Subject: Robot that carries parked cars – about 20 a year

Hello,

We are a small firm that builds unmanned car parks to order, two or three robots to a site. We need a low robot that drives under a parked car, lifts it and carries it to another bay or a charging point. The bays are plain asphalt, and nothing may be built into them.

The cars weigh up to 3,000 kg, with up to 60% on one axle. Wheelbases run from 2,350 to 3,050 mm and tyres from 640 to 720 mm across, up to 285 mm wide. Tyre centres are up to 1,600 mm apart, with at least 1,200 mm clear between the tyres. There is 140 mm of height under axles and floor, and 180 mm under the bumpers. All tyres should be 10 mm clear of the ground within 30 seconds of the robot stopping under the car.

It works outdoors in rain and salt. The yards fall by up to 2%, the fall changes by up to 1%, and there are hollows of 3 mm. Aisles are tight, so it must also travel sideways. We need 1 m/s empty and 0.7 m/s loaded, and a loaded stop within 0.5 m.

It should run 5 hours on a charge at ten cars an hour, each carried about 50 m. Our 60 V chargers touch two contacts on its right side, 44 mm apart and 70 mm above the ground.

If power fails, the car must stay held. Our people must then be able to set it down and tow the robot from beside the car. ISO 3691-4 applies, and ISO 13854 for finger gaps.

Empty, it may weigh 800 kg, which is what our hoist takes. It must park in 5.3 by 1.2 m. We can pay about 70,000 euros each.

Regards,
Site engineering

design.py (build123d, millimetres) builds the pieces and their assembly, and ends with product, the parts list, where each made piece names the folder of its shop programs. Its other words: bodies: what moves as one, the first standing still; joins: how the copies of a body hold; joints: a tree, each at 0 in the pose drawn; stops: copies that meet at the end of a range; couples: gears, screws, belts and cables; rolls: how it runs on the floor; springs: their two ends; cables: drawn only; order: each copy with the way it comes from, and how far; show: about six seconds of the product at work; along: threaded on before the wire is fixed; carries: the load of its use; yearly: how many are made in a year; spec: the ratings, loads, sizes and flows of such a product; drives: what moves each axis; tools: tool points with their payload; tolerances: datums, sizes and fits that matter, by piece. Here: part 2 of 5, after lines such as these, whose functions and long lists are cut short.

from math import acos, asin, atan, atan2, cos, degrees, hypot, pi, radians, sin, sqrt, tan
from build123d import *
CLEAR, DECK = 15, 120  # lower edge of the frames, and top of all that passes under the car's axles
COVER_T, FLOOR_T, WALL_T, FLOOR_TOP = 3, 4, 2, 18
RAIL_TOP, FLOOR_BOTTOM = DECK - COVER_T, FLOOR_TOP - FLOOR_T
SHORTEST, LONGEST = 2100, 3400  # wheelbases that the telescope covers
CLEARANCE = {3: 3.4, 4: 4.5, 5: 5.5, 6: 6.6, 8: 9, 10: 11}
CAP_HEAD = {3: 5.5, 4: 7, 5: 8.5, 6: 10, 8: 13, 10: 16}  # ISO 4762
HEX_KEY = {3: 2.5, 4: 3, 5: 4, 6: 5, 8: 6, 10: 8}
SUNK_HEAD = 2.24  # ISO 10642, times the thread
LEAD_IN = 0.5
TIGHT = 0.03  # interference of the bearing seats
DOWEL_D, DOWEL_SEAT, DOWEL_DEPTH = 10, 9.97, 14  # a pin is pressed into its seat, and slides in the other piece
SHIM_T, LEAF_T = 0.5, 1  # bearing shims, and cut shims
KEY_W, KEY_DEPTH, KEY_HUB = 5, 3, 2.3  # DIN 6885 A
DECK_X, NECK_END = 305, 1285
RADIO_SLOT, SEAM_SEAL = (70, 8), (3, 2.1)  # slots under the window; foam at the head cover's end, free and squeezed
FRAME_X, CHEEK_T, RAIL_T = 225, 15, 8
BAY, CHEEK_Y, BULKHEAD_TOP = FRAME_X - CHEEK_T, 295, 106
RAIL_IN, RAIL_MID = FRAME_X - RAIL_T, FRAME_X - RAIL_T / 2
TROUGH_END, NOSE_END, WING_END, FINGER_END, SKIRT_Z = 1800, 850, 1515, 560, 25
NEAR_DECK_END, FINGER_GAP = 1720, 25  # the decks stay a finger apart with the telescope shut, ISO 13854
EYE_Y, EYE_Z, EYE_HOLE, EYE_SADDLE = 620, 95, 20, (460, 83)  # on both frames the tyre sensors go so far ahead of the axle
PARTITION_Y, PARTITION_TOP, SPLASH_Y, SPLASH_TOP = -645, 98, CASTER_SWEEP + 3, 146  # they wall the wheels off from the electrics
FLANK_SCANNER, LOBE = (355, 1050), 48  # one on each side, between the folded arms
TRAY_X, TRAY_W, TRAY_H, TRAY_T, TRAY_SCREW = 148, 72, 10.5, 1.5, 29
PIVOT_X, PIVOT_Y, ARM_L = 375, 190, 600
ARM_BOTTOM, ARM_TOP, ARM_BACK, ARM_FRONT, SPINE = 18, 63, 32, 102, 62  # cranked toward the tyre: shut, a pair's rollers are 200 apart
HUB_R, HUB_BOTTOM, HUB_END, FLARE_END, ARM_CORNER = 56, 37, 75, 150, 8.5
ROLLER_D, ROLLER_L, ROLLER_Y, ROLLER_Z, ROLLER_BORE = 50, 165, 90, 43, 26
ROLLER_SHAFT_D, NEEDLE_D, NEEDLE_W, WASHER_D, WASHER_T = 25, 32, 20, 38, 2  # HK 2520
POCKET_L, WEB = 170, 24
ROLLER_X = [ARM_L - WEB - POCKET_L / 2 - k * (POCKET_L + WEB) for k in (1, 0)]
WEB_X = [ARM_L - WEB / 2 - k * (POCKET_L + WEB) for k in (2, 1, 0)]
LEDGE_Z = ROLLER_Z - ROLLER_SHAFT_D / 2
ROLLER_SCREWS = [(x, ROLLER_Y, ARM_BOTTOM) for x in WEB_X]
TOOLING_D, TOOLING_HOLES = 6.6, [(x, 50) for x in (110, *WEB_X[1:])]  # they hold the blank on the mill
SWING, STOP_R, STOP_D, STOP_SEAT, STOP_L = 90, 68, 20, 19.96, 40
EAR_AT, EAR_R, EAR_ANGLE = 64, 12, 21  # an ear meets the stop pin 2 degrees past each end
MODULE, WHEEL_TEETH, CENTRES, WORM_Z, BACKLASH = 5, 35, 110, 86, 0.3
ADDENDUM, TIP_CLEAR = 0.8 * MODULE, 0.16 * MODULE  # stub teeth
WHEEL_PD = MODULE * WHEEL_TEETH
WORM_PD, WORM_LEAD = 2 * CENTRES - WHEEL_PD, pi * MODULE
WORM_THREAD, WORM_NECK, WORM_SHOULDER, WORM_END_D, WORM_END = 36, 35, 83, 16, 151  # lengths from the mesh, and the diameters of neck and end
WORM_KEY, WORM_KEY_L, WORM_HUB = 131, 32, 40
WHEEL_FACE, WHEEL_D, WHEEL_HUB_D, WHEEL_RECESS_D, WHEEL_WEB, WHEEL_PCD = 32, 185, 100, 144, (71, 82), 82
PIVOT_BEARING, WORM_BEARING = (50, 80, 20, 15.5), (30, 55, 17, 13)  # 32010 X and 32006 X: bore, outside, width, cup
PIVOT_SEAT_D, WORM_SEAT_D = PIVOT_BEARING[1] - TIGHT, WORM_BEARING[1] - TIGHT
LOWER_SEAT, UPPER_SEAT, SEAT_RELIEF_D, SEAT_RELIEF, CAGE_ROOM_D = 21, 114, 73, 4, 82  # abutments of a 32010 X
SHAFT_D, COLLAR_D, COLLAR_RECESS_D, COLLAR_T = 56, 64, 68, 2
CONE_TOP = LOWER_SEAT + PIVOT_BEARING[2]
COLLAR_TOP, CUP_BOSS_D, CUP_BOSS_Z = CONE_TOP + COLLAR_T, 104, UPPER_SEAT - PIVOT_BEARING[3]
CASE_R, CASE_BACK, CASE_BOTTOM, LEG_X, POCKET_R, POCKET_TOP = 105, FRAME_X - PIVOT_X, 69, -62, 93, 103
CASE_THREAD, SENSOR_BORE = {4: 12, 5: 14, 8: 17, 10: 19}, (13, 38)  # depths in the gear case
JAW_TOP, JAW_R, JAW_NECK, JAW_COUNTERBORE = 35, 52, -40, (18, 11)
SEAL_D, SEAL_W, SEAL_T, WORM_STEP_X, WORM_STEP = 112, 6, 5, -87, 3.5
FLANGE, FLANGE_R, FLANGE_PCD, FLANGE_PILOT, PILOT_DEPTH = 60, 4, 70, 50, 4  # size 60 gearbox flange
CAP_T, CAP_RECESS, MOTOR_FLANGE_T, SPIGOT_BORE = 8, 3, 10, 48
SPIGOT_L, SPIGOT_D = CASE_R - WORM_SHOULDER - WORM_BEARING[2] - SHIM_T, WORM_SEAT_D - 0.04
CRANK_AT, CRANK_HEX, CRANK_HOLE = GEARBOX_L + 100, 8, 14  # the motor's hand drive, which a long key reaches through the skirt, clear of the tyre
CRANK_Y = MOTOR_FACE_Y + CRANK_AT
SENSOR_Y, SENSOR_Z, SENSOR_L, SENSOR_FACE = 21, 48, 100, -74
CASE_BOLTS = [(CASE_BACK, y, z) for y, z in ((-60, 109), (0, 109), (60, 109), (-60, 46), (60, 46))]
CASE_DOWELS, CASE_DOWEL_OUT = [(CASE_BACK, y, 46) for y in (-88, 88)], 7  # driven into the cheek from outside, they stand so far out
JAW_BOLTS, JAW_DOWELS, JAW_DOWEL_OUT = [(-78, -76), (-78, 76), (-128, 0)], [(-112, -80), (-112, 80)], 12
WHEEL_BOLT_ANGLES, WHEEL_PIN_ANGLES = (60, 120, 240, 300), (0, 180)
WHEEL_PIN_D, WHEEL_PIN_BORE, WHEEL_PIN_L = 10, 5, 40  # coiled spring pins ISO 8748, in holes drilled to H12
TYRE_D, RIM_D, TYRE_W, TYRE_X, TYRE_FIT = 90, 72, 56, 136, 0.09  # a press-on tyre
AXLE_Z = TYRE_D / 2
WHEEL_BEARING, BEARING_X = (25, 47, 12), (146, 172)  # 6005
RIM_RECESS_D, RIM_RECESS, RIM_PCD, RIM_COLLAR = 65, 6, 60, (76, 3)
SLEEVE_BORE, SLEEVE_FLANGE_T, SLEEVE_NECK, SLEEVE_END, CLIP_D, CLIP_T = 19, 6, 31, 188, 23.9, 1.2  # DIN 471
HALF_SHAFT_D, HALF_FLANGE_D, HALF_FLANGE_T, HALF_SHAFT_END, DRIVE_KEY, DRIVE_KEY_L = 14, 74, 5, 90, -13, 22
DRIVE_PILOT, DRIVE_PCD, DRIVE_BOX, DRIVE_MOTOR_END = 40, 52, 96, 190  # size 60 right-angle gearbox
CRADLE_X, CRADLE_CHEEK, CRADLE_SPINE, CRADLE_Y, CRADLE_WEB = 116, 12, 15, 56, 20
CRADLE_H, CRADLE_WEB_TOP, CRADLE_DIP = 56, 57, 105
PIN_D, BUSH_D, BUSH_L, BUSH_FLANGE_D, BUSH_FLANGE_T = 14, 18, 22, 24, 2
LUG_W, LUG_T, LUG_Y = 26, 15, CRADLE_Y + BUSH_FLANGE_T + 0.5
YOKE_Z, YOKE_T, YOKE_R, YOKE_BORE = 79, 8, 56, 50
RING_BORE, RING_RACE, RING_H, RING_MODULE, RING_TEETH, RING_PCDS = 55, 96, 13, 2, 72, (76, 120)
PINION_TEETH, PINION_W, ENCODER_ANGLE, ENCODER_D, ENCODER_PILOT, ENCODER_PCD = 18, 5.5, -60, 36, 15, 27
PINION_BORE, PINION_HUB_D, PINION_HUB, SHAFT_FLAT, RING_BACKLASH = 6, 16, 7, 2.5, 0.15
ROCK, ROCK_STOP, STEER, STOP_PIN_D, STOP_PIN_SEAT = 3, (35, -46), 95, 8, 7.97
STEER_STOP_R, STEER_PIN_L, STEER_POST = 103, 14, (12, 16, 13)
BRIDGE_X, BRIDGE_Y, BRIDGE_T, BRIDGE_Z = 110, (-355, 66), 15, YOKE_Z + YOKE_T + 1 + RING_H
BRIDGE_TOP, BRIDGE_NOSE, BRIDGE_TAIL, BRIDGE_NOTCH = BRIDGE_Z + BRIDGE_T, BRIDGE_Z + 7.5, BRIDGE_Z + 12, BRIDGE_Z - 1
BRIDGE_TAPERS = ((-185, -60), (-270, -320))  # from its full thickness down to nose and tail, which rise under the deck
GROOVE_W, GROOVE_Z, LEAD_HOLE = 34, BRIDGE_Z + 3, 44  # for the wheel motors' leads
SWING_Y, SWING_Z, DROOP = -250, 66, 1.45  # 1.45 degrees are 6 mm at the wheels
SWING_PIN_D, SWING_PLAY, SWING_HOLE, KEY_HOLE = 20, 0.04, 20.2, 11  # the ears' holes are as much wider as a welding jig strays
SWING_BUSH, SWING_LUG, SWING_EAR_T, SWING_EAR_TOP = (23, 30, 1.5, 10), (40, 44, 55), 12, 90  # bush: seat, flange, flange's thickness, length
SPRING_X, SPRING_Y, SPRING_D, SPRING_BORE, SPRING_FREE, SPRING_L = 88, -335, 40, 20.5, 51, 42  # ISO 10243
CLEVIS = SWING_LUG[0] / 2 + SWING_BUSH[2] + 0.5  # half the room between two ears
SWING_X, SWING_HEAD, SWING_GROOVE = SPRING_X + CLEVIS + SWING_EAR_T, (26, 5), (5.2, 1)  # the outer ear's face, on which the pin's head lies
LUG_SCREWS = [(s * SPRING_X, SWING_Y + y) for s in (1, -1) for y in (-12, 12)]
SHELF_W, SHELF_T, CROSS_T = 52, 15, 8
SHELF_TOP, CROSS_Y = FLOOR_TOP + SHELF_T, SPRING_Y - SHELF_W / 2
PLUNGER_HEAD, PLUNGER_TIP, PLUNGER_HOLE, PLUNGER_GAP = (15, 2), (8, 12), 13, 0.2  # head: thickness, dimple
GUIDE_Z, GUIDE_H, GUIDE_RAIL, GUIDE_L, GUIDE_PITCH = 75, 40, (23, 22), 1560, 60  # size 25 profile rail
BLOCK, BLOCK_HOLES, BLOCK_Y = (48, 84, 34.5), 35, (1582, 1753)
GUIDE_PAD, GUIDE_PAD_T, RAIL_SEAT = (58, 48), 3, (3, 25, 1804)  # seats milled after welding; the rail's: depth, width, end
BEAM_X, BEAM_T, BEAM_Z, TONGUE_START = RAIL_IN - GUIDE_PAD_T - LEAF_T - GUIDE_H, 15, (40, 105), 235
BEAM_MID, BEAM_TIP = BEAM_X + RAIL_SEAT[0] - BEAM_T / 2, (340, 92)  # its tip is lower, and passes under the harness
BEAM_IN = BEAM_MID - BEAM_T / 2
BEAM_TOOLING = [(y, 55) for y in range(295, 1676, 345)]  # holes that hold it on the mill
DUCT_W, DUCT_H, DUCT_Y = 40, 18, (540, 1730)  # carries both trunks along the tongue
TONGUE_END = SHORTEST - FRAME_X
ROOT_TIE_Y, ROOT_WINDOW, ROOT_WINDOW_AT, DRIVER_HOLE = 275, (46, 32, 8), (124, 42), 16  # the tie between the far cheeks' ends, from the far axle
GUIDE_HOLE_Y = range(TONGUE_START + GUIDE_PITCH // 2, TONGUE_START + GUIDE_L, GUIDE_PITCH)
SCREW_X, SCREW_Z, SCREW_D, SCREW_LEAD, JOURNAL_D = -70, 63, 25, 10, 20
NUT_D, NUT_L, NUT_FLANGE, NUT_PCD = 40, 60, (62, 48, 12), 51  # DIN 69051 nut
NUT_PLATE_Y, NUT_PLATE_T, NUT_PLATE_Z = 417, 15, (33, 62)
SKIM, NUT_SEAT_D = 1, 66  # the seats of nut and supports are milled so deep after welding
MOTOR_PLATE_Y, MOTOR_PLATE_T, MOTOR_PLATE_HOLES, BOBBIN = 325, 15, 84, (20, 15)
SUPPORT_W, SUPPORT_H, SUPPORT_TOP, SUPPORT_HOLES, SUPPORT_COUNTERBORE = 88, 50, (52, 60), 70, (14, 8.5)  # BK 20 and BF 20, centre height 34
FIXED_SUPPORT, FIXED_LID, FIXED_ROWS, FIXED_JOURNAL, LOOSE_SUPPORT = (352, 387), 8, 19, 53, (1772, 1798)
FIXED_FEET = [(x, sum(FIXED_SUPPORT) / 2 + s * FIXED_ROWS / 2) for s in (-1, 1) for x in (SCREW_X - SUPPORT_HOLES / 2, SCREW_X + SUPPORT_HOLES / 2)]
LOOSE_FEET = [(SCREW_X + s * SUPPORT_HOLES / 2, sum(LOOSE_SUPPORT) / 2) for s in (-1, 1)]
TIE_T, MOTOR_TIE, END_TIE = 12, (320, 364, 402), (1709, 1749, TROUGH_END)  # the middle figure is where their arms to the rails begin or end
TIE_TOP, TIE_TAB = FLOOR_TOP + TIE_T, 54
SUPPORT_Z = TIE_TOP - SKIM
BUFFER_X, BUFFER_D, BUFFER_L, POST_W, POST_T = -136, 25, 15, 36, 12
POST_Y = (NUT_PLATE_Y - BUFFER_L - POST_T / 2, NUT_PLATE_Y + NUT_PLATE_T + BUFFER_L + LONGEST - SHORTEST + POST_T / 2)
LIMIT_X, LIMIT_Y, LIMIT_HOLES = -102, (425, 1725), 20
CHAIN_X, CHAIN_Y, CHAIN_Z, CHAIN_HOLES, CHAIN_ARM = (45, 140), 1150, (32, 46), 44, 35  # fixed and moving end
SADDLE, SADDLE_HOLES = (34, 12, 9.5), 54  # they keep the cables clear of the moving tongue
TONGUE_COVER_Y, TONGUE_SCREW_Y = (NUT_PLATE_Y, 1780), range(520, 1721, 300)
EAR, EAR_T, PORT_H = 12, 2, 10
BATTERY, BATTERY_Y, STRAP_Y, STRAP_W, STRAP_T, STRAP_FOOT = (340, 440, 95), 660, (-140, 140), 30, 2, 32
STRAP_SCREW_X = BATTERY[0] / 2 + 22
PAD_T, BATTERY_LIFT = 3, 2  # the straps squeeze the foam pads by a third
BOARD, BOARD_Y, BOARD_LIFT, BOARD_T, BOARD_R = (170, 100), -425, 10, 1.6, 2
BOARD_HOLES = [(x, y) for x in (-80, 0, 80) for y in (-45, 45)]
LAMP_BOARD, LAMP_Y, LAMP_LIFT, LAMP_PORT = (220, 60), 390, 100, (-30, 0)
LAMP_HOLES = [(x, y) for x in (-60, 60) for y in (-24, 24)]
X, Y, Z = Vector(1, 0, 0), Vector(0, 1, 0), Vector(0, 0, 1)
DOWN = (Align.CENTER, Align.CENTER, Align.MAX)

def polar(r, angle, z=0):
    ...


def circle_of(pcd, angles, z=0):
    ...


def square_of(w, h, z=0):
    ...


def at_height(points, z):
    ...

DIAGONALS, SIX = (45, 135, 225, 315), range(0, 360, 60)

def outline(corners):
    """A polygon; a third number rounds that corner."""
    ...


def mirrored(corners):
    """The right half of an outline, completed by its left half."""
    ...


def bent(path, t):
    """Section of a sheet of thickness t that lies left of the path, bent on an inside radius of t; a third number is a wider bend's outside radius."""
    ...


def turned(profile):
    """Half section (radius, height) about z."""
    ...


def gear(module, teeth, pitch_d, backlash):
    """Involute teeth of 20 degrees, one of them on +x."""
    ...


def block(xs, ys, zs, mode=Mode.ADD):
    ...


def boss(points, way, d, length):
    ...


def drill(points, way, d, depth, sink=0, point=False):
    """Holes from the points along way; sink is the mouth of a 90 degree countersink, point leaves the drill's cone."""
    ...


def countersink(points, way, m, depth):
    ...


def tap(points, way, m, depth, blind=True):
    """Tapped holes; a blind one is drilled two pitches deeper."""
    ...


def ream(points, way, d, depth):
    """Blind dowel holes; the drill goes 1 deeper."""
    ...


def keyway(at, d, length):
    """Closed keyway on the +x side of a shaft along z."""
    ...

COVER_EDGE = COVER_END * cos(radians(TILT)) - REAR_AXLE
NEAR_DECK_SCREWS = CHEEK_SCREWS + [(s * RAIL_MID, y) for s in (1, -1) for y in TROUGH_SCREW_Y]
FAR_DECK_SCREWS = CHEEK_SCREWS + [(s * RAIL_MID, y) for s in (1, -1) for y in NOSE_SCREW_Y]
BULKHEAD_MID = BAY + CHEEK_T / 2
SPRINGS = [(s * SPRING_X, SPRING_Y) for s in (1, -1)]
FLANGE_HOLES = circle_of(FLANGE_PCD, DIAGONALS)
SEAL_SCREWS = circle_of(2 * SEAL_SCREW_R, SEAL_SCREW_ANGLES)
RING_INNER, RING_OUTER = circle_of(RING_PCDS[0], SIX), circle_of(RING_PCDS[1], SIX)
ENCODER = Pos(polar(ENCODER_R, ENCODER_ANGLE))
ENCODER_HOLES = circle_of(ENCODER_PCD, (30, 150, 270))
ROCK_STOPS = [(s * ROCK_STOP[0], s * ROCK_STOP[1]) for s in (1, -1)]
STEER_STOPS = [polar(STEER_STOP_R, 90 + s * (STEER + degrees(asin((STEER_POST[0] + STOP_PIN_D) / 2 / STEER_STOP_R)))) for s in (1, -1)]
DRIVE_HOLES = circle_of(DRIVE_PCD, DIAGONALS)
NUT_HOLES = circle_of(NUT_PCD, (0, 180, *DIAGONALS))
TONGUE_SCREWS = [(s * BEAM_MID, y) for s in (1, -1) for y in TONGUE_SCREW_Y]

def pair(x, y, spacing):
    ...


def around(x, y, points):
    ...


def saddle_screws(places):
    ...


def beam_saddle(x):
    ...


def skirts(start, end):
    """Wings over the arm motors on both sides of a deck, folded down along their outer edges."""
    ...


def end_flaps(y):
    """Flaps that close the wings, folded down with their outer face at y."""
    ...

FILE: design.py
def make_near_deck():
    """Over the rear axle box and the trough."""
    start, end = CHEEK_Y + 2, WING_END - 10
    with BuildPart() as part:
        block((1 - FRAME_X, FRAME_X - 1), (COVER_EDGE + SEAM_SEAL[1], start), (RAIL_TOP, DECK))
        block((-FRAME_X - 2.5, FRAME_X + 2.5), (end, NEAR_DECK_END), (RAIL_TOP, DECK))
        block((-FRAME_X - 4, FRAME_X + 4), (start, end), (RAIL_TOP, DECK))
        skirts(start, end)
        end_flaps(WING_END)
        countersink(at_height(NEAR_DECK_SCREWS, DECK), -Z, 4, COVER_T)
        for s in (1, -1):
            drill([(s * DECK_X, EYE_Y, EYE_Z)], -s * X, EYE_HOLE, COVER_T)
            drill([(s * DECK_X, CRANK_Y, WORM_Z)], -s * X, CRANK_HOLE, COVER_T)
            with BuildSketch(Plane.YZ.offset(s * DECK_X)):  # over a flank scanner's plug
                with Locations((FLANK_SCANNER[1], SKIRT_Z)):
                    SlotOverall(50, 24, rotation=90)
            extrude(amount=-s * COVER_T, mode=Mode.SUBTRACT)
    return part.part


def make_far_deck():
    """Over the front axle box and the nose; its two fingers pass beside the trough"""
    start, end = CHEEK_Y + 2, SHORTEST - NEAR_DECK_END - FINGER_GAP
    with BuildPart() as part:
        block((1 - FRAME_X, FRAME_X - 1), (-start, start), (RAIL_TOP, DECK))
        for ys in ((-NOSE_END, -start), (start, end)):
            block((-FRAME_X - 4, FRAME_X + 4), ys, (RAIL_TOP, DECK))
        skirts(-NOSE_END, -start)
        skirts(start, FINGER_END - 10)
        end_flaps(FINGER_END)
        countersink(at_height(FAR_DECK_SCREWS, DECK), -Z, 4, COVER_T)
        for s in (1, -1):
            drill([(s * DECK_X, -EYE_Y, EYE_Z)], -s * X, EYE_HOLE, COVER_T)
            drill([(s * DECK_X, y, WORM_Z) for y in (-CRANK_Y, CRANK_Y)], -s * X, CRANK_HOLE, COVER_T)
    return part.part


def make_tongue_cover():
    with BuildPart() as part:
        block((-BEAM_IN - BEAM_T, BEAM_IN + BEAM_T), TONGUE_COVER_Y, (BEAM_Z[1], BEAM_Z[1] + COVER_T))
        countersink(at_height(TONGUE_SCREWS, BEAM_Z[1] + COVER_T), -Z, 4, COVER_T)
    return part.part


def make_cable_tray():
    """Keeps the harness off the drive wheels"""
    half = TRAY_W / 2
    with BuildPart() as part:
        with BuildSketch(Plane.XZ):
            add(bent([(-half, TRAY_H), (-half, 0), (half, 0), (half, TRAY_H)], TRAY_T))
        extrude(amount=FRAME_X, both=True)
        drill([(TRAY_SCREW, s * BULKHEAD_MID, 0) for s in (-1, 1)], Z, CLEARANCE[4], TRAY_T)
    return part.part


def make_battery_strap():
    half, top = BATTERY[0] / 2, BATTERY_LIFT + BATTERY[2] - STRAP_T
    with BuildPart() as part:
        with BuildSketch(Plane.XZ):
            add(bent(mirrored([(-half - STRAP_FOOT, 0), (-half, 0), (-half, top)]), STRAP_T))
        extrude(amount=STRAP_W / 2, both=True)
        drill(at_height(pair(0, 0, 2 * STRAP_SCREW_X), 0), Z, CLEARANCE[4], STRAP_T)
    return part.part


# ================================================================ telescope
def beam_outline():
    """Whole up to the root tie. Behind that it is deeper, and a driver reaches the gear cases' screws over it and through it."""
    (_, y, upper), (_, _, lower) = CASE_BOLTS[2], CASE_BOLTS[4]
    root, screws_y, top = SHORTEST - ROOT_TIE_Y, SHORTEST - PIVOT_Y - y, upper - DRIVER_HOLE / 2
    with BuildSketch() as sketch:
        add(outline([(TONGUE_START, BEAM_Z[0], 3), (root, BEAM_Z[0]), (root, CLEAR), (TONGUE_END, CLEAR), (TONGUE_END, top), (screws_y - 5, top, 30), (root, BEAM_Z[1]),
                     (NUT_PLATE_Y - 7, BEAM_Z[1]), BEAM_TIP, (TONGUE_START, BEAM_TIP[1], 3)]))
        with Locations((screws_y, lower)):
            Circle(DRIVER_HOLE / 2, mode=Mode.SUBTRACT)
    return sketch.sketch


def rail_seat_outline():
    """The guide rail is set down against its lower flank."""
    _, width, end = RAIL_SEAT
    low, start = GUIDE_Z - GUIDE_RAIL[0] / 2, TONGUE_START - 30
    return outline([(start, low), (end, low, ARM_CORNER), (end, low + width, ARM_CORNER), (start, low + width)])


def make_tongue_beam():
    """Carries a guide rail on a seat that is milled once the tongue is welded"""
    floor = BEAM_T / 2 - RAIL_SEAT[0]
    with BuildPart() as part:
        extrude(Plane.YZ * beam_outline(), amount=BEAM_T / 2, both=True)
        extrude(Plane.YZ.offset(floor) * rail_seat_outline(), amount=RAIL_SEAT[0], dir=X, mode=Mode.SUBTRACT)
        tap([(floor, y, GUIDE_Z) for y in GUIDE_HOLE_Y], -X, 6, BEAM_T, blind=False)
        drill([(BEAM_T / 2, y, z) for y, z in BEAM_TOOLING], -X, TOOLING_D, BEAM_T)
        tap([(0, y, BEAM_Z[1]) for y in TONGUE_SCREW_Y], -Z, 4, 9)
        tap(saddle_screws([beam_saddle(0)]), Z, 4, 9)
    return part.part


def make_mirrored_tongue_beam():
    with BuildPart() as part:
        add(make_tongue_beam())
        mirror(about=Plane.YZ, mode=Mode.REPLACE)
    return part.part


def make_tongue_duct():
    """Stitched to the inside of the right beam"""
    low, high = BEAM_Z[0], BEAM_Z[0] + DUCT_H
    with BuildPart() as part:
        with BuildSketch(Plane.XZ.offset(-DUCT_Y[1])):
            add(bent([(BEAM_IN - DUCT_W, high), (BEAM_IN - DUCT_W, low), (BEAM_IN, low), (BEAM_IN, high)], TRAY_T))
        extrude(amount=DUCT_Y[1] - DUCT_Y[0])
    return part.part


def guide_outline():
    with BuildSketch() as sketch:
        RectangleRounded(*GUIDE_PAD[::-1], 2)
    return sketch.sketch


def guide_plate(thickness):
    extrude(guide_outline(), amount=thickness)
    drill(square_of(BLOCK_HOLES, BLOCK_HOLES), Z, CLEARANCE[6], thickness)


def make_guide_pad():
    """Seat of a guide block; all four are milled parallel once the trough is welded"""
    with BuildPart() as part:
        guide_plate(GUIDE_PAD_T)
    return part.part


def make_guide_shim():
    """Between a guide block and its pad; its thickness is picked to the tongue's width"""
    with BuildPart() as part:
        guide_plate(LEAF_T)
    return part.part


def nut_plate_outline():
    low, high = NUT_PLATE_Z
    with BuildSketch() as sketch:
        add(outline([(-BEAM_IN, BEAM_Z[0]), (12 - BEAM_IN, low), (SCREW_X + 45, low), (SCREW_X + 80, high, 15), (BEAM_IN, high), (BEAM_IN, BEAM_Z[1]), (-BEAM_IN, BEAM_Z[1])]))
        with Locations((SCREW_X, SCREW_Z)):
            Circle(NUT_D / 2 + 0.3, mode=Mode.SUBTRACT)
            Rectangle(SCREW_D + 1, 40, align=(Align.CENTER, Align.MAX), mode=Mode.SUBTRACT)
    return sketch.sketch


def make_nut_plate():
    """Its slot drops over the ball screw; the nut's seat is milled square to the rails' seats"""
    with BuildPart() as part:
        extrude(Plane.XZ.offset(-NUT_PLATE_Y) * nut_plate_outline(), amount=NUT_PLATE_T, dir=Y)
        drill([(SCREW_X, NUT_PLATE_Y, SCREW_Z)], Y, NUT_SEAT_D, SKIM)
        holes = around(SCREW_X, SCREW_Z, NUT_HOLES) + [(BUFFER_X, SCREW_Z)]
        tap([(x, NUT_PLATE_Y, z) for x, z in holes], Y, 6, NUT_PLATE_T, blind=False)
        tap([(x, NUT_PLATE_Y, NUT_PLATE_Z[1] + 12) for x, _ in pair(CHAIN_X[1], 0, 24)], Y, 4, NUT_PLATE_T, blind=False)
    return part.part


def tie_outline(back, edge, tab, step=None):
    """A bar from rail to rail between back and edge, and a tab that reaches on under the ball screw; step: how far a stop post needs the bar to reach."""
    left, right, post = SCREW_X - TIE_TAB, SCREW_X + TIE_TAB, BUFFER_X - POST_W / 2 - 4
    beside = [(left, step, 4), (post, step, 3), (post, edge, 4)] if step else [(left, edge, 6)]
    return outline([(-RAIL_IN, back), (RAIL_IN, back), (RAIL_IN, edge), (right, edge, 6), (right, tab, 6), (left, tab, 6), *beside, (-RAIL_IN, edge)])


def support_seat(ends):
    """The cut under a bearing support, open toward +y."""
    half, start, end = SUPPORT_W / 2 + 2, ends[0] - 8, ends[1] + 30
    return outline([(SCREW_X - half, start, 6.5), (SCREW_X + half, start, 6.5), (SCREW_X + half, end), (SCREW_X - half, end)])


def tie(shape, ends, feet):
    extrude(Plane.XY.offset(FLOOR_TOP) * shape, amount=TIE_T, dir=Z)
    extrude(Plane.XY.offset(SUPPORT_Z) * support_seat(ends), amount=SKIM, dir=Z, mode=Mode.SUBTRACT)
    tap(at_height(feet, TIE_TOP), -Z, 8, TIE_T, blind=False)


def make_motor_tie():
    """Cross tie under the ball screw's driven end; the arm motors' cables cross on the floor beside it"""
    with BuildPart() as part:
        tie(tie_outline(*MOTOR_TIE[::-1]), FIXED_SUPPORT, FIXED_FEET)
        tap(at_height(pair(SCREW_X, MOTOR_PLATE_Y + MOTOR_PLATE_T / 2, MOTOR_PLATE_HOLES), TIE_TOP), -Z, 6, TIE_T, blind=False)
    return part.part


def end_tie_outline():
    with BuildSketch() as sketch:
        add(tie_outline(*END_TIE, POST_Y[1] + POST_T / 2 + 2))
        with Locations((LIMIT_X, LIMIT_Y[1] - 10)):  # round the end switch
            RectangleRounded(LIMIT_HOLES + 16, 52, 4, mode=Mode.SUBTRACT)
    return sketch.sketch


def make_end_tie():
    """It stops short of the far frame's motor cables when the telescope is shut"""
    with BuildPart() as part:
        tie(end_tie_outline(), LOOSE_SUPPORT, LOOSE_FEET)
    return part.part


def make_stop_post():
    with BuildPart() as part:
        with BuildSketch(Plane.XZ):
            add(outline(mirrored([(POST_W / 2, TIE_TOP), (POST_W / 2, SCREW_Z + 16, 6)])))
        extrude(amount=POST_T / 2, both=True)
    return part.part


def make_motor_plate():
    """Torque arm of the telescope's gearmotor, which rides on the screw's end; its feet stand on rubber bobbins"""
    foot = TIE_TOP + BOBBIN[1] - SCREW_Z
    with BuildPart() as part:
        with BuildSketch():
            add(outline(mirrored([(28, -28, 6), (28, foot, 2), (52, foot), (52, foot + 15), (32, foot + 15, 3), (32, 32, 8)])))
            Circle(DRIVE_PILOT / 2 + 0.3, mode=Mode.SUBTRACT)
        extrude(amount=MOTOR_PLATE_T)
        drill(DRIVE_HOLES, Z, CLEARANCE[5], MOTOR_PLATE_T)
        drill([(x, foot + 15, MOTOR_PLATE_T / 2) for x, _ in pair(0, 0, MOTOR_PLATE_HOLES)], -Y, CLEARANCE[6], 15)
    return part.part

# ================================================================ arm unit
def make_gear_case():
    """Greased case for worm and wheel, open below; alike at both ends, so that it serves either hand."""
    with BuildPart() as part:
        with BuildSketch(Plane.XY.offset(JAW_TOP)):
            Circle(CASE_R)
            Rectangle(-CASE_BACK, 2 * CASE_R, align=(Align.MAX, Align.CENTER))
        extrude(amount=DECK - JAW_TOP)
        block((LEG_X, CASE_R), (-CASE_R, CASE_R), (JAW_TOP, CASE_BOTTOM), Mode.SUBTRACT)  # the arm swings here
        # Wheel pocket, upper bearing seat and worm bore
        drill([(0, 0, JAW_TOP)], Z, 2 * POCKET_R, POCKET_TOP - JAW_TOP)
        boss([(0, 0, POCKET_TOP)], -Z, CUP_BOSS_D, POCKET_TOP - CUP_BOSS_Z)
        drill([(0, 0, CUP_BOSS_Z)], Z, PIVOT_SEAT_D, UPPER_SEAT + SHIM_T - CUP_BOSS_Z, sink=PIVOT_SEAT_D + 2 * LEAD_IN)
        drill([(0, 0, UPPER_SEAT)], Z, SEAT_RELIEF_D, SEAT_RELIEF)
        for s in (-1, 1):
            drill([(-CENTRES, s * CASE_R, WORM_Z)], -s * Y, WORM_SEAT_D, CASE_R, sink=WORM_SEAT_D + 2 * LEAD_IN)
            tap([(x, s * CASE_R, z) for x, z in around(-CENTRES, WORM_Z, FLANGE_HOLES)], -s * Y, 5, CASE_THREAD[5])
        # Faces to the frame, the jaw and the seal plate
        tap(CASE_BOLTS, X, 8, CASE_THREAD[8])
        ream(CASE_DOWELS, X, DOWEL_D, DOWEL_DEPTH)
        sensors = [(CASE_BACK, s * SENSOR_Y, SENSOR_Z) for s in (-1, 1)]  # one for each hand
        drill(sensors, X, *SENSOR_BORE, point=True)
        tap(sensors, X, 12, SENSOR_FACE - CASE_BACK, blind=False)
        tap(at_height(JAW_BOLTS, JAW_TOP), Z, 10, CASE_THREAD[10])
        drill(at_height(JAW_DOWELS, JAW_TOP), Z, DOWEL_D, DOWEL_DEPTH + 1, point=True)  # reamed through the jaw
        tap(at_height(SEAL_SCREWS, CASE_BOTTOM), Z, 4, CASE_THREAD[4])
    return part.part


def jaw_outline():
    side = [(0, JAW_R), (JAW_NECK, JAW_R, 12), (LEG_X, 90, 12), (LEG_X - 10, CASE_R - 8, 12), (CASE_BACK, CASE_R - 8)]
    with BuildSketch() as sketch:
        add(outline(side + [(c[0], -c[1], *c[2:]) for c in reversed(side)]))
        Circle(JAW_R)
    return sketch.sketch


def make_jaw():
    """Holds the lower pivot bearing and the stop pin; reamed together with its gear case, and kept with it"""
    height = JAW_TOP - CLEAR
    with BuildPart() as part:
        with BuildSketch(Plane.XY.offset(CLEAR)):
            add(jaw_outline())
        extrude(amount=height)
        drill([(0, 0, JAW_TOP)], -Z, PIVOT_SEAT_D, JAW_TOP - LOWER_SEAT, sink=PIVOT_SEAT_D + 2 * LEAD_IN)
        drill([(0, 0, LOWER_SEAT)], -Z, SEAT_RELIEF_D, SEAT_RELIEF)
        drill([(-STOP_R, 0, JAW_TOP)], -Z, STOP_SEAT, height)
        drill(at_height(JAW_DOWELS, JAW_TOP), -Z, DOWEL_SEAT, height)
        drill(at_height(JAW_BOLTS, CLEAR), Z, CLEARANCE[10], height)
        drill(at_height(JAW_BOLTS, CLEAR), Z, *JAW_COUNTERBORE)
    return part.part


def make_seal_plate():
    """Closes the gear case round the wheel's hub; its joint takes a bead of flange sealant"""
    with BuildPart() as part:
        with BuildSketch(Plane.XY.offset(CASE_BOTTOM - SEAL_T)):
            Circle(CASE_R)
            with Locations((LEG_X + 0.5, 0)):
                Rectangle(CASE_R, 2 * CASE_R, align=(Align.MAX, Align.CENTER), mode=Mode.SUBTRACT)
            Circle(POCKET_R - 0.3)
        extrude(amount=SEAL_T)
        block((-CASE_R, WORM_STEP_X), (-CASE_R, CASE_R), (CASE_BOTTOM - WORM_STEP, CASE_BOTTOM), Mode.SUBTRACT)  # clears the worm
        drill([(0, 0, CASE_BOTTOM)], -Z, SEAL_D, SEAL_T, sink=SEAL_D + 2 * LEAD_IN)
        countersink(at_height(SEAL_SCREWS, CASE_BOTTOM - SEAL_T), Z, 4, SEAL_T)
    return part.part


def arm_outline():
    """Hub with two ears that meet the stop pin, and a spine with three webs round the roller pockets."""
    ears = [polar(EAR_AT, 180 - EAR_ANGLE), polar(EAR_AT, 180 + SWING + EAR_ANGLE)]
    with BuildSketch() as sketch:
        comb = [c for x in reversed(ROLLER_X) for c in ((x + POCKET_L / 2, ARM_FRONT), (x + POCKET_L / 2, SPINE, ARM_CORNER), (x - POCKET_L / 2, SPINE, ARM_CORNER), (x - POCKET_L / 2, ARM_FRONT))]
        add(outline([(0, -HUB_R), (50, -HUB_R + 6, 15), (FLARE_END, ARM_BACK, 100), (ARM_L, ARM_BACK, 12), (ARM_L, ARM_FRONT), *comb, (FLARE_END, ARM_FRONT, 100), (0, HUB_R)]))
        Circle(HUB_R)
        with Locations(*ears):
            Circle(EAR_R)
        roots = [v for v in sketch.vertices() if any(abs((Vector(v) - Vector(e)).length - EAR_R) < 0.01 for e in ears) and hypot(v.X, v.Y) < EAR_AT + 4]
        fillet([v for v in roots if sum(v in e.vertices() and e.geom_type == GeomType.CIRCLE and abs(e.radius - EAR_R) < 0.01 for e in sketch.edges()) == 1], ARM_CORNER)
    return sketch.sketch


def ledge_outline():
    """The cut that leaves a ledge on each web for the roller shaft."""
    start, back = WEB_X[0] - WEB, ROLLER_Y - ROLLER_SHAFT_D / 2
    return outline([(start, back, ARM_CORNER), (ARM_L + 20, back), (ARM_L + 20, ARM_FRONT + 20), (start, ARM_FRONT + 20)])


def make_arm():
    """The tyre lies on its +y side."""
    with BuildPart() as part:
        with BuildSketch(Plane.XY.offset(ARM_BOTTOM)):
            add(arm_outline())
        extrude(amount=ARM_TOP - ARM_BOTTOM)
        block((-2 * HUB_R, HUB_END), (-2 * HUB_R, 2 * HUB_R), (ARM_BOTTOM, HUB_BOTTOM), Mode.SUBTRACT)  # passes over the jaw
        with BuildSketch(Plane.XY.offset(LEDGE_Z)):
            add(ledge_outline())
        extrude(amount=ARM_TOP - LEDGE_Z, mode=Mode.SUBTRACT)
        drill([(0, 0, ARM_TOP)], -Z, SHAFT_D, ARM_TOP - HUB_BOTTOM, sink=SHAFT_D + 2 * LEAD_IN)
        drill([(0, 0, HUB_BOTTOM)], Z, COLLAR_RECESS_D, COLLAR_TOP - HUB_BOTTOM)
        drill([(0, 0, HUB_BOTTOM)], Z, CAGE_ROOM_D, CONE_TOP - HUB_BOTTOM)
        tap(circle_of(WHEEL_PCD, WHEEL_BOLT_ANGLES, ARM_TOP), -Z, 10, ARM_TOP - HUB_BOTTOM, blind=False)
        drill(circle_of(WHEEL_PCD, WHEEL_PIN_ANGLES, ARM_TOP), -Z, WHEEL_PIN_D, ARM_TOP - HUB_BOTTOM)
        drill(at_height(TOOLING_HOLES, ARM_TOP), -Z, TOOLING_D, ARM_TOP - ARM_BOTTOM)
        countersink(ROLLER_SCREWS, Z, 6, LEDGE_Z - ARM_BOTTOM)
    return part.part


def make_mirrored_arm():
    with BuildPart() as part:
        add(make_arm())
        mirror(about=Plane.XZ, mode=Mode.REPLACE)
    return part.part


def pivot_shaft_profile():
    journal, width = PIVOT_BEARING[0] + TIGHT, PIVOT_BEARING[2]
    low, high, seat, slide = LOWER_SEAT + width, UPPER_SEAT - width, SHAFT_D + 2 * TIGHT, SHAFT_D - 0.02
    return [(0, LOWER_SEAT + 0.5), (journal / 2, LOWER_SEAT + 0.5, 1), (journal / 2, low), (COLLAR_D / 2, low), (COLLAR_D / 2, COLLAR_TOP), (seat / 2, COLLAR_TOP),
            (seat / 2, ARM_TOP - 1), (slide / 2, ARM_TOP - 1), (slide / 2, high, LEAD_IN), (journal / 2, high), (journal / 2, UPPER_SEAT - 0.5, 1), (0, UPPER_SEAT - 0.5)]


def make_pivot_shaft():
    """The arm is pressed down onto its collar, and the wheel slides on above"""
    with BuildPart() as part:
        revolve(turned(pivot_shaft_profile()), Axis.Z)
    return part.part


def worm_flange(thickness):
    """Square plate whose spigot sets the cup of a worm bearing, through a shim."""
    with BuildSketch() as square:
        RectangleRounded(FLANGE, FLANGE, FLANGE_R)
    extrude(square.sketch, amount=thickness)
    revolve(turned([(0, 0), (0, -SPIGOT_L), (SPIGOT_D / 2, -SPIGOT_L, LEAD_IN), (SPIGOT_D / 2, 0)]), Axis.Z)
    drill(FLANGE_HOLES, Z, CLEARANCE[5], thickness)


def make_worm_cap():
    with BuildPart() as part:
        worm_flange(CAP_T)
        drill([(0, 0, -SPIGOT_L)], Z, SPIGOT_BORE, CAP_RECESS)
    return part.part


def make_motor_flange():
    with BuildPart() as part:
        worm_flange(MOTOR_FLANGE_T)
        drill([(0, 0, -SPIGOT_L)], Z, SPIGOT_BORE, SPIGOT_L + MOTOR_FLANGE_T)
        drill([(0, 0, MOTOR_FLANGE_T)], -Z, FLANGE_PILOT, PILOT_DEPTH, sink=FLANGE_PILOT + 2 * LEAD_IN)
    return part.part


def roller_profile():
    end, seat, bore = ROLLER_L / 2, ROLLER_L / 2 - NEEDLE_W - 0.5, (NEEDLE_D - TIGHT) / 2
    return [(ROLLER_D / 2, -end, 1.5), (ROLLER_D / 2, end, 1.5), (bore, end, LEAD_IN), (bore, seat), (ROLLER_BORE / 2, seat),
            (ROLLER_BORE / 2, -seat), (bore, -seat), (bore, -end, LEAD_IN)]


def make_roller():
    with BuildPart() as part:
        revolve(turned(roller_profile()), Axis.Z)
    return part.part


def make_roller_shaft():
    """Tapped soft, then hardened under the rollers and ground; the threads are sunk to begin below the hard skin"""
    with BuildPart() as part:
        boss([(WEB_X[0] - WEB / 2, 0, 0)], X, ROLLER_SHAFT_D, ARM_L - WEB_X[0] + WEB / 2)
        mouths = [(x, 0, -ROLLER_SHAFT_D / 2) for x in WEB_X]
        tap(mouths, Z, 6, 15)
        drill(mouths, Z, 6, 2, sink=9)
    return part.part


# ================================================================ drive unit
def bridge_outline():
    tail, nose = BRIDGE_Y
    with BuildSketch() as sketch:
        add(outline(mirrored([(BRIDGE_X, tail, 6), (BRIDGE_X, nose, 6)])))
        Circle(LEAD_HOLE / 2, mode=Mode.SUBTRACT)
    return sketch.sketch


def make_bridge():
    """A tapered leaf spring of quenched and tempered plate. It carries the slewing ring on its nose and two setting screws in its tail; its groove takes the motors' leads"""
    with BuildPart() as part:
        extrude(Plane.XY.offset(BRIDGE_Z) * bridge_outline(), amount=BRIDGE_T, dir=Z)
        for (start, end), low, tip in zip(BRIDGE_TAPERS, (BRIDGE_NOSE, BRIDGE_TAIL), BRIDGE_Y[::-1]):
            extrude(Plane.YZ * outline([(start, BRIDGE_TOP), (end, low), (tip, low), (tip, BRIDGE_TOP)]), amount=BRIDGE_X, both=True, mode=Mode.SUBTRACT)
        block((-GROOVE_W / 2, GROOVE_W / 2), (BRIDGE_Y[0], 0), (GROOVE_Z, BRIDGE_TOP), Mode.SUBTRACT)
        countersink(at_height(RING_OUTER, BRIDGE_NOSE), -Z, 6, BRIDGE_NOSE - BRIDGE_Z)
        countersink(at_height(LUG_SCREWS, BRIDGE_TOP), -Z, 10, BRIDGE_T)
        drill(at_height(STEER_STOPS, BRIDGE_NOSE), -Z, STOP_PIN_SEAT, BRIDGE_T)
        tap(at_height(SPRINGS, BRIDGE_TAIL), -Z, 10, BRIDGE_T, blind=False)
    return part.part


def make_swing_lug():
    """Two are screwed under the bridge; each takes a pair of bushes"""
    width, length, height = SWING_LUG
    with BuildPart() as part:
        with Locations((0, SWING_Y, BRIDGE_Z)):
            Box(width, length, height, align=DOWN)
        for s in (1, -1):
            drill([(s * width / 2, SWING_Y, SWING_Z)], -s * X, SWING_BUSH[0], width / 2, sink=SWING_BUSH[0] + 2 * LEAD_IN)
        tap([(0, y, BRIDGE_Z) for _, y in LUG_SCREWS[:2]], -Z, 10, 18)
    return part.part


def swing_ear():
    front = CROSS_Y + SHELF_W
    with BuildSketch(Plane.YZ) as sketch:
        add(outline([(-FRAME_X, FLOOR_TOP), (-FRAME_X, SWING_EAR_TOP), (SWING_Y - 15, SWING_EAR_TOP, 30), (CROSS_Y, SHELF_TOP + 22), (CROSS_Y, SHELF_TOP), (front, SHELF_TOP), (front, FLOOR_TOP)]))
    extrude(sketch.sketch, amount=SWING_EAR_T / 2, both=True)
    drill([(SWING_EAR_T / 2, SWING_Y, SWING_Z)], -X, SWING_HOLE, SWING_EAR_T)
    drill([(SWING_EAR_T / 2, -PIVOT_Y + CASE_BOLTS[3][1], CASE_BOLTS[3][2])], -X, KEY_HOLE, SWING_EAR_T)  # a key reaches a gear case's screw through it


def make_inner_ear():
    """With an outer ear it forks round a swing lug, from the bulkhead to the cross plate. Both are reamed first, set on a short mandrel, and welded along their outer faces"""
    with BuildPart() as part:
        swing_ear()
    return part.part


def make_outer_ear():
    """A set screw in it keeps the swing pin"""
    with BuildPart() as part:
        swing_ear()
        tap([(0, SWING_Y, SWING_EAR_TOP)], -Z, 5, SWING_EAR_TOP - SWING_Z, blind=False)
    return part.part


def swing_pin_profile():
    (head, height), (width, depth), r = SWING_HEAD, SWING_GROOVE, (SWING_PIN_D - SWING_PLAY) / 2
    tip, near, far = -2 * (CLEVIS + SWING_EAR_T), (width - SWING_EAR_T) / 2, (-width - SWING_EAR_T) / 2
    return [(0, tip), (r, tip, 1.5), (r, far), (r - depth, far), (r - depth, near), (r, near), (r, 0), (head / 2, 0), (head / 2, height, LEAD_IN), (0, height)]


def make_swing_pin():
    """Pushed in by hand from the open bay; the keeper screw stands in its groove, and its head has a thread to draw it by"""
    with BuildPart() as part:
        revolve(turned(swing_pin_profile()), Axis.Z)
        tap([(0, 0, SWING_HEAD[1])], -Z, 6, 10)
    return part.part


def make_spring_shelf():
    """Under the four ears; the springs stand on it, and the plungers land on it"""
    with BuildPart() as part:
        with BuildSketch(Plane.XY.offset(FLOOR_TOP)):
            with Locations((0, SPRING_Y)):
                Rectangle(2 * SWING_X + SHELF_T, SHELF_W)
        extrude(amount=SHELF_T)
        drill(at_height(SPRINGS, SHELF_TOP), -Z, PLUNGER_HOLE, SHELF_T)
    return part.part


def make_cross_plate():
    """Carries the ears' tails to the rails, and keeps the wheels' spray from the electrics; the harness passes over it"""
    with BuildPart() as part:
        block((-RAIL_IN, RAIL_IN), (CROSS_Y - CROSS_T, CROSS_Y), (FLOOR_TOP, PARTITION_TOP))
    return part.part


def plunger_profile():
    (head, dimple), (tip_d, tip), r, foot = PLUNGER_HEAD, PLUNGER_TIP, SWING_PIN_D / 2, PLUNGER_GAP - SPRING_L
    return [(0, foot - tip), (tip_d / 2, foot - tip, 1), (tip_d / 2, foot), (r, foot), (r, 0), (SPRING_D / 2, 0), (SPRING_D / 2, head, LEAD_IN), (5.25, head), (5.25, head - dimple), (0, head - dimple)]


def make_plunger():
    """Guides a die spring. The setting screw in its dimple is run down until it lands, and backed off an eighth of a turn"""
    with BuildPart() as part:
        revolve(turned(plunger_profile()), Axis.Z)
    return part.part


def make_yoke_plate():
    """Turns with the slewing ring's inner race, and carries the steering encoder; the motors' leads twist in its bore"""
    top, (x, y, _) = YOKE_Z + YOKE_T, tuple(ENCODER.position)
    with BuildPart() as part:
        with BuildSketch(Plane.XY.offset(YOKE_Z)):
            add(outline([(YOKE_R, -50), (x + 30, y - 24, 20), (-22, y - 24, 15), (-YOKE_R, -30, 30), (-YOKE_R, 62, 20), (-12, STEER_STOP_R + 16, 10), (18, STEER_STOP_R + 16, 10), (YOKE_R, 30, 30)]))
            Circle(YOKE_BORE / 2, mode=Mode.SUBTRACT)
        extrude(amount=YOKE_T)
        tap(at_height(RING_INNER, top), -Z, 6, YOKE_T, blind=False)
        drill(at_height(ROCK_STOPS, top), -Z, STOP_PIN_SEAT, YOKE_T)
        drill([(x, y, top)], -Z, ENCODER_PILOT, YOKE_T)
        countersink(at_height(around(x, y, ENCODER_HOLES), top), -Z, 3, YOKE_T)
    return part.part


def make_steering_stop():
    """Welded on the yoke plate; it meets a pin of the bridge at each end"""
    t, width, height = STEER_POST
    with BuildPart() as part:
        with BuildSketch(Plane.YZ):
            add(outline(mirrored([(width / 2, 0), (width / 2, height, 2)])))
        extrude(amount=t / 2, both=True)
    return part.part


def make_yoke_lug():
    low = AXLE_Z - 15
    with BuildPart() as part:
        with BuildSketch(Plane.XZ):
            add(outline(mirrored([(LUG_W / 2, low, 7), (LUG_W / 2, YOKE_Z)])))
        extrude(amount=LUG_T / 2, both=True)
        drill([(0, -LUG_T / 2, AXLE_Z)], Y, PIN_D, LUG_T)
        tap([(0, 0, low)], Z, 5, AXLE_Z - low, blind=False)
    return part.part


def cradle_outline():
    outer, web = CRADLE_X + CRADLE_CHEEK, CRADLE_WEB - CRADLE_Y
    half = [(outer, -CRADLE_Y, 6), (outer, CRADLE_H / 2), (CRADLE_X, CRADLE_H / 2), (CRADLE_X, web, ARM_CORNER), (CRADLE_SPINE, web, ARM_CORNER), (CRADLE_SPINE, CRADLE_Y)]
    return outline(half + [(-c[0], -c[1], *c[2:]) for c in half])


def make_cradle():
    """An S in plan: a spine on the rocking pin, and a cheek for each gearmotor and wheel"""
    outer = CRADLE_X + CRADLE_CHEEK
    with BuildPart() as part:
        with BuildSketch(Plane.XY.offset(AXLE_Z - CRADLE_H / 2)):
            add(cradle_outline())
        extrude(amount=CRADLE_H)
        block((-CRADLE_DIP, CRADLE_DIP), (-CRADLE_Y, CRADLE_Y), (CRADLE_WEB_TOP, YOKE_Z), Mode.SUBTRACT)  # room for the cables
        drill([(0, -CRADLE_Y, AXLE_Z)], Y, BUSH_D, 2 * CRADLE_Y)
        for s in (1, -1):
            drill([(s * outer, 0, AXLE_Z)], -s * X, DRIVE_PILOT, CRADLE_CHEEK, sink=DRIVE_PILOT + 2 * LEAD_IN)
            drill([(s * outer, y, z) for y, z in around(0, AXLE_Z, DRIVE_HOLES)], -s * X, CLEARANCE[5], CRADLE_CHEEK)
    return part.part


def rocking_pin_profile():
    end, r = LUG_Y + LUG_T, PIN_D / 2 - 0.01
    return [(0, -end), (r, -end, 1), (r, end, 1), (0, end)]


def make_rocking_pin():
    with BuildPart() as part:
        revolve(turned(rocking_pin_profile()), Axis.Z)
    return part.part


def bush_profile():
    bore, seat = PIN_D / 2 + 0.01, BUSH_D / 2 + 0.02
    return [(bore, -BUSH_L), (seat, -BUSH_L, LEAD_IN), (seat, 0), (BUSH_FLANGE_D / 2, 0), (BUSH_FLANGE_D / 2, BUSH_FLANGE_T), (bore, BUSH_FLANGE_T, LEAD_IN)]


def make_bush():
    with BuildPart() as part:
        revolve(turned(bush_profile()), Axis.Z)
    return part.part


def sleeve_profile():
    face, seat, groove = CRADLE_X + CRADLE_CHEEK, WHEEL_BEARING[0] / 2, BEARING_X[1] + WHEEL_BEARING[2]
    return [(SLEEVE_BORE / 2, face - 4), (DRIVE_PILOT / 2 - 0.015, face - 4, LEAD_IN), (DRIVE_PILOT / 2 - 0.015, face), (31, face), (31, face + SLEEVE_FLANGE_T),
            (SLEEVE_NECK / 2, face + SLEEVE_FLANGE_T), (SLEEVE_NECK / 2, BEARING_X[0]), (seat, BEARING_X[0]), (seat, groove), (CLIP_D / 2, groove), (CLIP_D / 2, groove + CLIP_T + 0.1),
            (seat, groove + CLIP_T + 0.1), (seat, SLEEVE_END, LEAD_IN), (SLEEVE_BORE / 2, SLEEVE_END)]


def make_wheel_sleeve():
    """Fixed hollow axle that carries the wheel's bearings"""
    with BuildPart() as part:
        revolve(turned(sleeve_profile()), Axis.Z)
        drill(at_height(DRIVE_HOLES, CRADLE_X + CRADLE_CHEEK), Z, CLEARANCE[5], SLEEVE_FLANGE_T)
    return part.part


def rim_profile():
    outer, seat, shoulder, tyre = TYRE_X + TYRE_W, (WHEEL_BEARING[1] - TIGHT / 2) / 2, (BEARING_X[0] + WHEEL_BEARING[2], BEARING_X[1]), (RIM_D + TYRE_FIT) / 2
    collar, inner = RIM_COLLAR[0] / 2, TYRE_X - RIM_COLLAR[1]
    return [(RIM_RECESS_D / 2, inner), (collar, inner), (collar, TYRE_X), (tyre, TYRE_X), (tyre, outer, LEAD_IN), (seat, outer, LEAD_IN), (seat, shoulder[1]),
            (seat - 2.5, shoulder[1]), (seat - 2.5, shoulder[0]), (seat, shoulder[0]), (seat, TYRE_X + RIM_RECESS, LEAD_IN), (RIM_RECESS_D / 2, TYRE_X + RIM_RECESS)]


def make_rim():
    """The tyre's steel band is pressed on up to its collar, and the half shaft's flange shuts it in"""
    with BuildPart() as part:
        revolve(turned(rim_profile()), Axis.Z)
        tap(circle_of(RIM_PCD, SIX, TYRE_X + TYRE_W), -Z, 5, 10)
    return part.part


def half_shaft_profile():
    face, r, spigot = TYRE_X + TYRE_W, HALF_SHAFT_D / 2 - 0.01, WHEEL_BEARING[1] / 2 - TIGHT
    return [(0, HALF_SHAFT_END), (r, HALF_SHAFT_END, 1), (r, face - 3), (spigot, face - 3, LEAD_IN), (spigot, face), (HALF_FLANGE_D / 2, face), (HALF_FLANGE_D / 2, face + HALF_FLANGE_T, 0.5), (0, face + HALF_FLANGE_T)]


def make_half_shaft():
    """Takes the torque, and none of the weight, from gearbox to rim"""
    with BuildPart() as part:
        revolve(turned(half_shaft_profile()), Axis.Z)
        keyway(CRADLE_X + DRIVE_KEY, HALF_SHAFT_D, DRIVE_KEY_L)
        countersink(circle_of(RIM_PCD, SIX, TYRE_X + TYRE_W + HALF_FLANGE_T), -Z, 5, HALF_FLANGE_T)
    return part.part


def make_pinion():
    """A set screw holds it on the flat of the steering encoder's shaft"""
    with BuildPart() as part:
        extrude(gear(RING_MODULE, PINION_TEETH, RING_MODULE * PINION_TEETH, RING_BACKLASH), amount=PINION_W)
        boss([(0, 0, PINION_W)], Z, PINION_HUB_D, PINION_HUB)
        drill([(0, 0, 0)], Z, PINION_BORE, PINION_W + PINION_HUB)
        tap([(PINION_HUB_D / 2, 0, PINION_W + PINION_HUB / 2)], -X, 3, PINION_HUB_D / 2, blind=False)
    return part.part


# ================================================================ boards
def bare_board(size, holes):
    with BuildPart() as part:
        with BuildSketch():
            RectangleRounded(*size, BOARD_R)
            with Locations(*holes):
                Circle(1.6, mode=Mode.SUBTRACT)
        extrude(amount=BOARD_T)
    return part.part


def make_interface_board():
    """Reads a frame's sensors, reports on the CAN bus and switches the status lamp; the far one has three sockets spare"""
    return bare_board(BOARD, BOARD_HOLES)


def make_lamp_board():
    return bare_board(LAMP_BOARD, LAMP_HOLES)


# ================================================================ bought parts, by their outer sizes; but for scanner and buttons
def hex_socket(z, size, depth):
    with BuildSketch(Plane.XY.offset(z)) as socket:
        RegularPolygon(size / 2, 6, major_radius=False)
    extrude(socket.sketch, amount=-depth, mode=Mode.SUBTRACT)


def make_cap_screw(m, length):
    with BuildPart() as part:
        revolve(turned([(0, -length), (m / 2, -length, 0.1 * m), (m / 2, 0), (CAP_HEAD[m] / 2, 0), (CAP_HEAD[m] / 2, m, 0.08 * m), (0, m)]), Axis.Z)
        hex_socket(m, HEX_KEY[m], 0.55 * m)
    return part.part


def make_sunk_screw(m, length):
    with BuildPart() as part:
        revolve(turned([(0, -length), (m / 2, -length, 0.1 * m), (m / 2, (1 - SUNK_HEAD) * m / 2), (SUNK_HEAD * m / 2, 0), (0, 0)]), Axis.Z)
        hex_socket(0, 0.62 * m, 0.44 * m)
    return part.part


def make_button_screw(m, length):
    with BuildPart() as part:
        revolve(turned([(0, -length), (m / 2, -length, 0.1 * m), (m / 2, 0), (0.95 * m, 0), (0.95 * m, 0.1 * m), (0.75 * m, 0.37 * m), (0.4 * m, 0.55 * m), (0, 0.55 * m)]), Axis.Z)
        hex_socket(0.55 * m, 0.62 * m, 0.33 * m)
    return part.part


def make_set_screw(m, length):
    with BuildPart() as part:
        revolve(turned([(0, -length), (m / 2, -length, 0.1 * m), (m / 2, 0), (0, 0)]), Axis.Z)
        hex_socket(0, m / 2, 0.4 * length)
    return part.part


def make_lock_nut():
    with BuildPart() as part:
        with BuildSketch():
            RegularPolygon(3.5, 6, major_radius=False)
        extrude(amount=3.2)
        boss([(0, 0, 0)], Z, 6.6, 5)
        drill([(0, 0, 0)], Z, 4, 5)
    return part.part


def make_thin_nut(flats, bore, height):
    with BuildPart() as part:
        with BuildSketch():
            RegularPolygon(flats / 2, 6, major_radius=False)
            Circle(bore / 2, mode=Mode.SUBTRACT)
        extrude(amount=height)
    return part.part


def make_dowel(d, length):
    with BuildPart() as part:
        revolve(turned([(0, 0), (d / 2, 0, 0.1 * d), (d / 2, length, 0.1 * d), (0, length)]), Axis.Z)
    return part.part


def make_spring_pin():
    """Drawn as fitted; free, it is 10.35 across or more, so it grips wheel and arm and follows the offset of their holes."""
    bore, outside = WHEEL_PIN_BORE / 2, WHEEL_PIN_D / 2
    with BuildPart() as part:
        revolve(turned([(bore, 0), (outside, 0, 1), (outside, WHEEL_PIN_L, 1), (bore, WHEEL_PIN_L)]), Axis.Z)
    return part.part


def make_ring(bore, outside, width):
    with BuildPart() as part:
        revolve(turned([(bore / 2, 0), (outside / 2, 0), (outside / 2, width), (bore / 2, width)]), Axis.Z)
    return part.part


def make_key(length):
    with BuildPart() as part:
        with BuildSketch(Plane.YZ):
            SlotOverall(length, KEY_W, rotation=90)
        extrude(amount=KEY_W)
    return part.part


def race(bearing, z):
    """Radius at which a taper bearing's rollers meet its cup."""
    bore, outside, _, _ = bearing
    return 0.2 * bore + 0.3 * outside + z * tan(radians(15))


def make_cone(bearing):
    """With rollers and cage, which stands out of the cup at both ends."""
    bore, _, width, cup = bearing
    small, large = race(bearing, 0), race(bearing, cup)
    with BuildPart() as part:
        revolve(turned([(bore / 2, 0), (small - 3, 0), (small - 3, -2), (small - 0.5, -2), (small, 0), (large, cup), (large, width - 1.5), (bore / 2 + 5, width), (bore / 2, width)]), Axis.Z)
    return part.part


def make_cup(bearing):
    _, outside, _, width = bearing
    with BuildPart() as part:
        revolve(turned([(race(bearing, 0) + 0.05, 0), (outside / 2, 0, 0.3), (outside / 2, width, 0.3), (race(bearing, width) + 0.05, width)]), Axis.Z)
    return part.part


def worm_gap(radius):
    """Width of the thread's groove."""
    return WORM_LEAD / 2 + (2 * radius - WORM_PD) * tan(radians(20))

def make_worm():
    """Single start, right hand, sold with its ends machined."""
    tip, neck, journal, end = WORM_PD / 2 + ADDENDUM, WORM_NECK / 2, (WORM_BEARING[0] + TIGHT) / 2, WORM_SHOULDER + WORM_BEARING[2]
    root, over, shaft = WORM_PD / 2 - ADDENDUM - TIP_CLEAR, tip + 0.5, WORM_END_D / 2 - 0.01
    with BuildPart() as groove:
        with BuildSketch(Plane.XZ):
            Polygon((root, -worm_gap(root) / 2), (over, -worm_gap(over) / 2), (over, worm_gap(over) / 2), (root, worm_gap(root) / 2), align=None)
        sweep(path=Edge.make_helix(WORM_LEAD, WORM_LEAD, WORM_PD / 2), is_frenet=True)
    with BuildPart() as part:
        revolve(turned([(0, -end), (journal, -end, 1), (journal, -WORM_SHOULDER), (neck, -WORM_SHOULDER, LEAD_IN), (neck, -WORM_THREAD - 8), (tip, -WORM_THREAD),
                        (tip, WORM_THREAD), (neck, WORM_THREAD + 8), (neck, WORM_SHOULDER, LEAD_IN), (journal, WORM_SHOULDER), (journal, end, 1), (shaft, end), (shaft, WORM_END, 1), (0, WORM_END)]), Axis.Z)
        for turn in range(-4, 4):
            with Locations((0, 0, turn * WORM_LEAD)):
                add(groove.part, mode=Mode.SUBTRACT)
        keyway(WORM_KEY, WORM_END_D, WORM_KEY_L)
    return part.part


def wheel_flank(height, side):
    """What a flank of the worm generates in the wheel, at that height over the mid-plane; the first point lies on the root."""
    rise, slope, pitch = WORM_LEAD / 2 / pi, tan(radians(20)), WORM_PD / 2
    deepest, highest = sqrt((pitch + ADDENDUM + TIP_CLEAR) ** 2 - height ** 2), CENTRES - WHEEL_D / 2 - 0.5
    points = []
    for k in range(5):
        u = deepest + (highest - deepest) * k / 4
        radius = hypot(u, height)
        along = rise * atan2(height, u) + side * (WORM_LEAD - worm_gap(radius) + BACKLASH) / 2
        contact = (pitch - u) / (-rise * height / radius ** 2 - side * slope * u / radius)
        points.append(polar(hypot(CENTRES - u, contact), degrees(atan2(contact, CENTRES - u) + 2 * (contact - along) / -WHEEL_PD)))
    return [tuple(Vector(points[0]).normalized() * (CENTRES - deepest)), *points]


def make_worm_wheel():
    """Throated and hobbed to its worm, which it meets along lines; sold with its hub machined."""
    low, high, recess, hub, bore = WORM_Z - WHEEL_FACE / 2, WORM_Z + WHEEL_FACE / 2, WHEEL_RECESS_D / 2, WHEEL_HUB_D / 2, SHAFT_D / 2
    with BuildPart() as gap:
        for k in range(-3, 4):
            height = k * (WHEEL_FACE + 1) / 6
            left, right = wheel_flank(height, 1), wheel_flank(height, -1)
            with BuildSketch(Plane.XY.offset(WORM_Z + height)):
                with BuildLine():
                    Spline(*right[1:])
                    Polyline(right[-1], (WHEEL_D, 0), left[-1])
                    Spline(*left[:0:-1])
                    Polyline(left[1], left[0], right[0], right[1])
                make_face()
        loft()
    with BuildPart() as part:
        with BuildSketch(Plane.XZ):
            add(outline([(bore, ARM_TOP), (hub, ARM_TOP), (hub, WHEEL_WEB[0]), (recess, WHEEL_WEB[0]), (recess, low), (WHEEL_D / 2, low), (WHEEL_D / 2, high), (recess, high),
                         (recess, WHEEL_WEB[1], 3), (bore, WHEEL_WEB[1])]))
            with Locations((CENTRES, WORM_Z)):
                Circle(WORM_PD / 2 - ADDENDUM, mode=Mode.SUBTRACT)
        revolve(axis=Axis.Z)
        with PolarLocations(0, WHEEL_TEETH):
            add(gap.part, mode=Mode.SUBTRACT)
        drill([(0, 0, ARM_TOP)], Z, SHAFT_D, WHEEL_WEB[1] - ARM_TOP, sink=SHAFT_D + 2 * LEAD_IN)
        drill(circle_of(WHEEL_PCD, WHEEL_BOLT_ANGLES, WHEEL_WEB[1]), -Z, CLEARANCE[10], WHEEL_WEB[1] - ARM_TOP)
        drill(circle_of(WHEEL_PCD, WHEEL_PIN_ANGLES, WHEEL_WEB[1]), -Z, WHEEL_PIN_D, WHEEL_WEB[1] - ARM_TOP)
    return part.part


def make_lip_seal(bore, outside, width):
    """Drawn free: lip and rim are squeezed when fitted."""
    lip, rim = bore / 2 - 0.3, outside / 2 + 0.1
    with BuildPart() as part:
        revolve(turned([(lip + 1.5, 0), (rim, 0), (rim, width, 0.4), (rim - 1.5, width), (rim - 1.5, 1.5), (lip + 2.2, 1.5), (lip + 2.2, width - 1), (lip + 0.8, width - 1), (lip, width - 2), (lip, width - 2.5)]), Axis.Z)
    return part.part


def make_grommet(opening, t, flanges):
    """Lines an opening in a plate that reaches from z = 0 down to -t."""
    with BuildPart() as part:
        extrude(opening, amount=-t)
        for z in (0, -t - 1.5)[:flanges]:
            with BuildSketch(Plane.XY.offset(z)):
                add(opening)
                offset(amount=2)
            extrude(amount=1.5)
        with BuildSketch():
            add(opening)
            offset(amount=-1.5)
        extrude(amount=t + 2, both=True, mode=Mode.SUBTRACT)
    return part.part


def make_cable_saddle():
    width, length, height = SADDLE
    with BuildPart() as part:
        with BuildSketch(Plane.XZ):
            add(bent(mirrored([(-SADDLE_HOLES / 2 - 6, 0), (-width / 2, 0), (-width / 2, height)]), EAR_T))
        extrude(amount=length / 2, both=True)
        drill(at_height(pair(0, 0, SADDLE_HOLES), 0), Z, CLEARANCE[4], EAR_T)
    return part.part
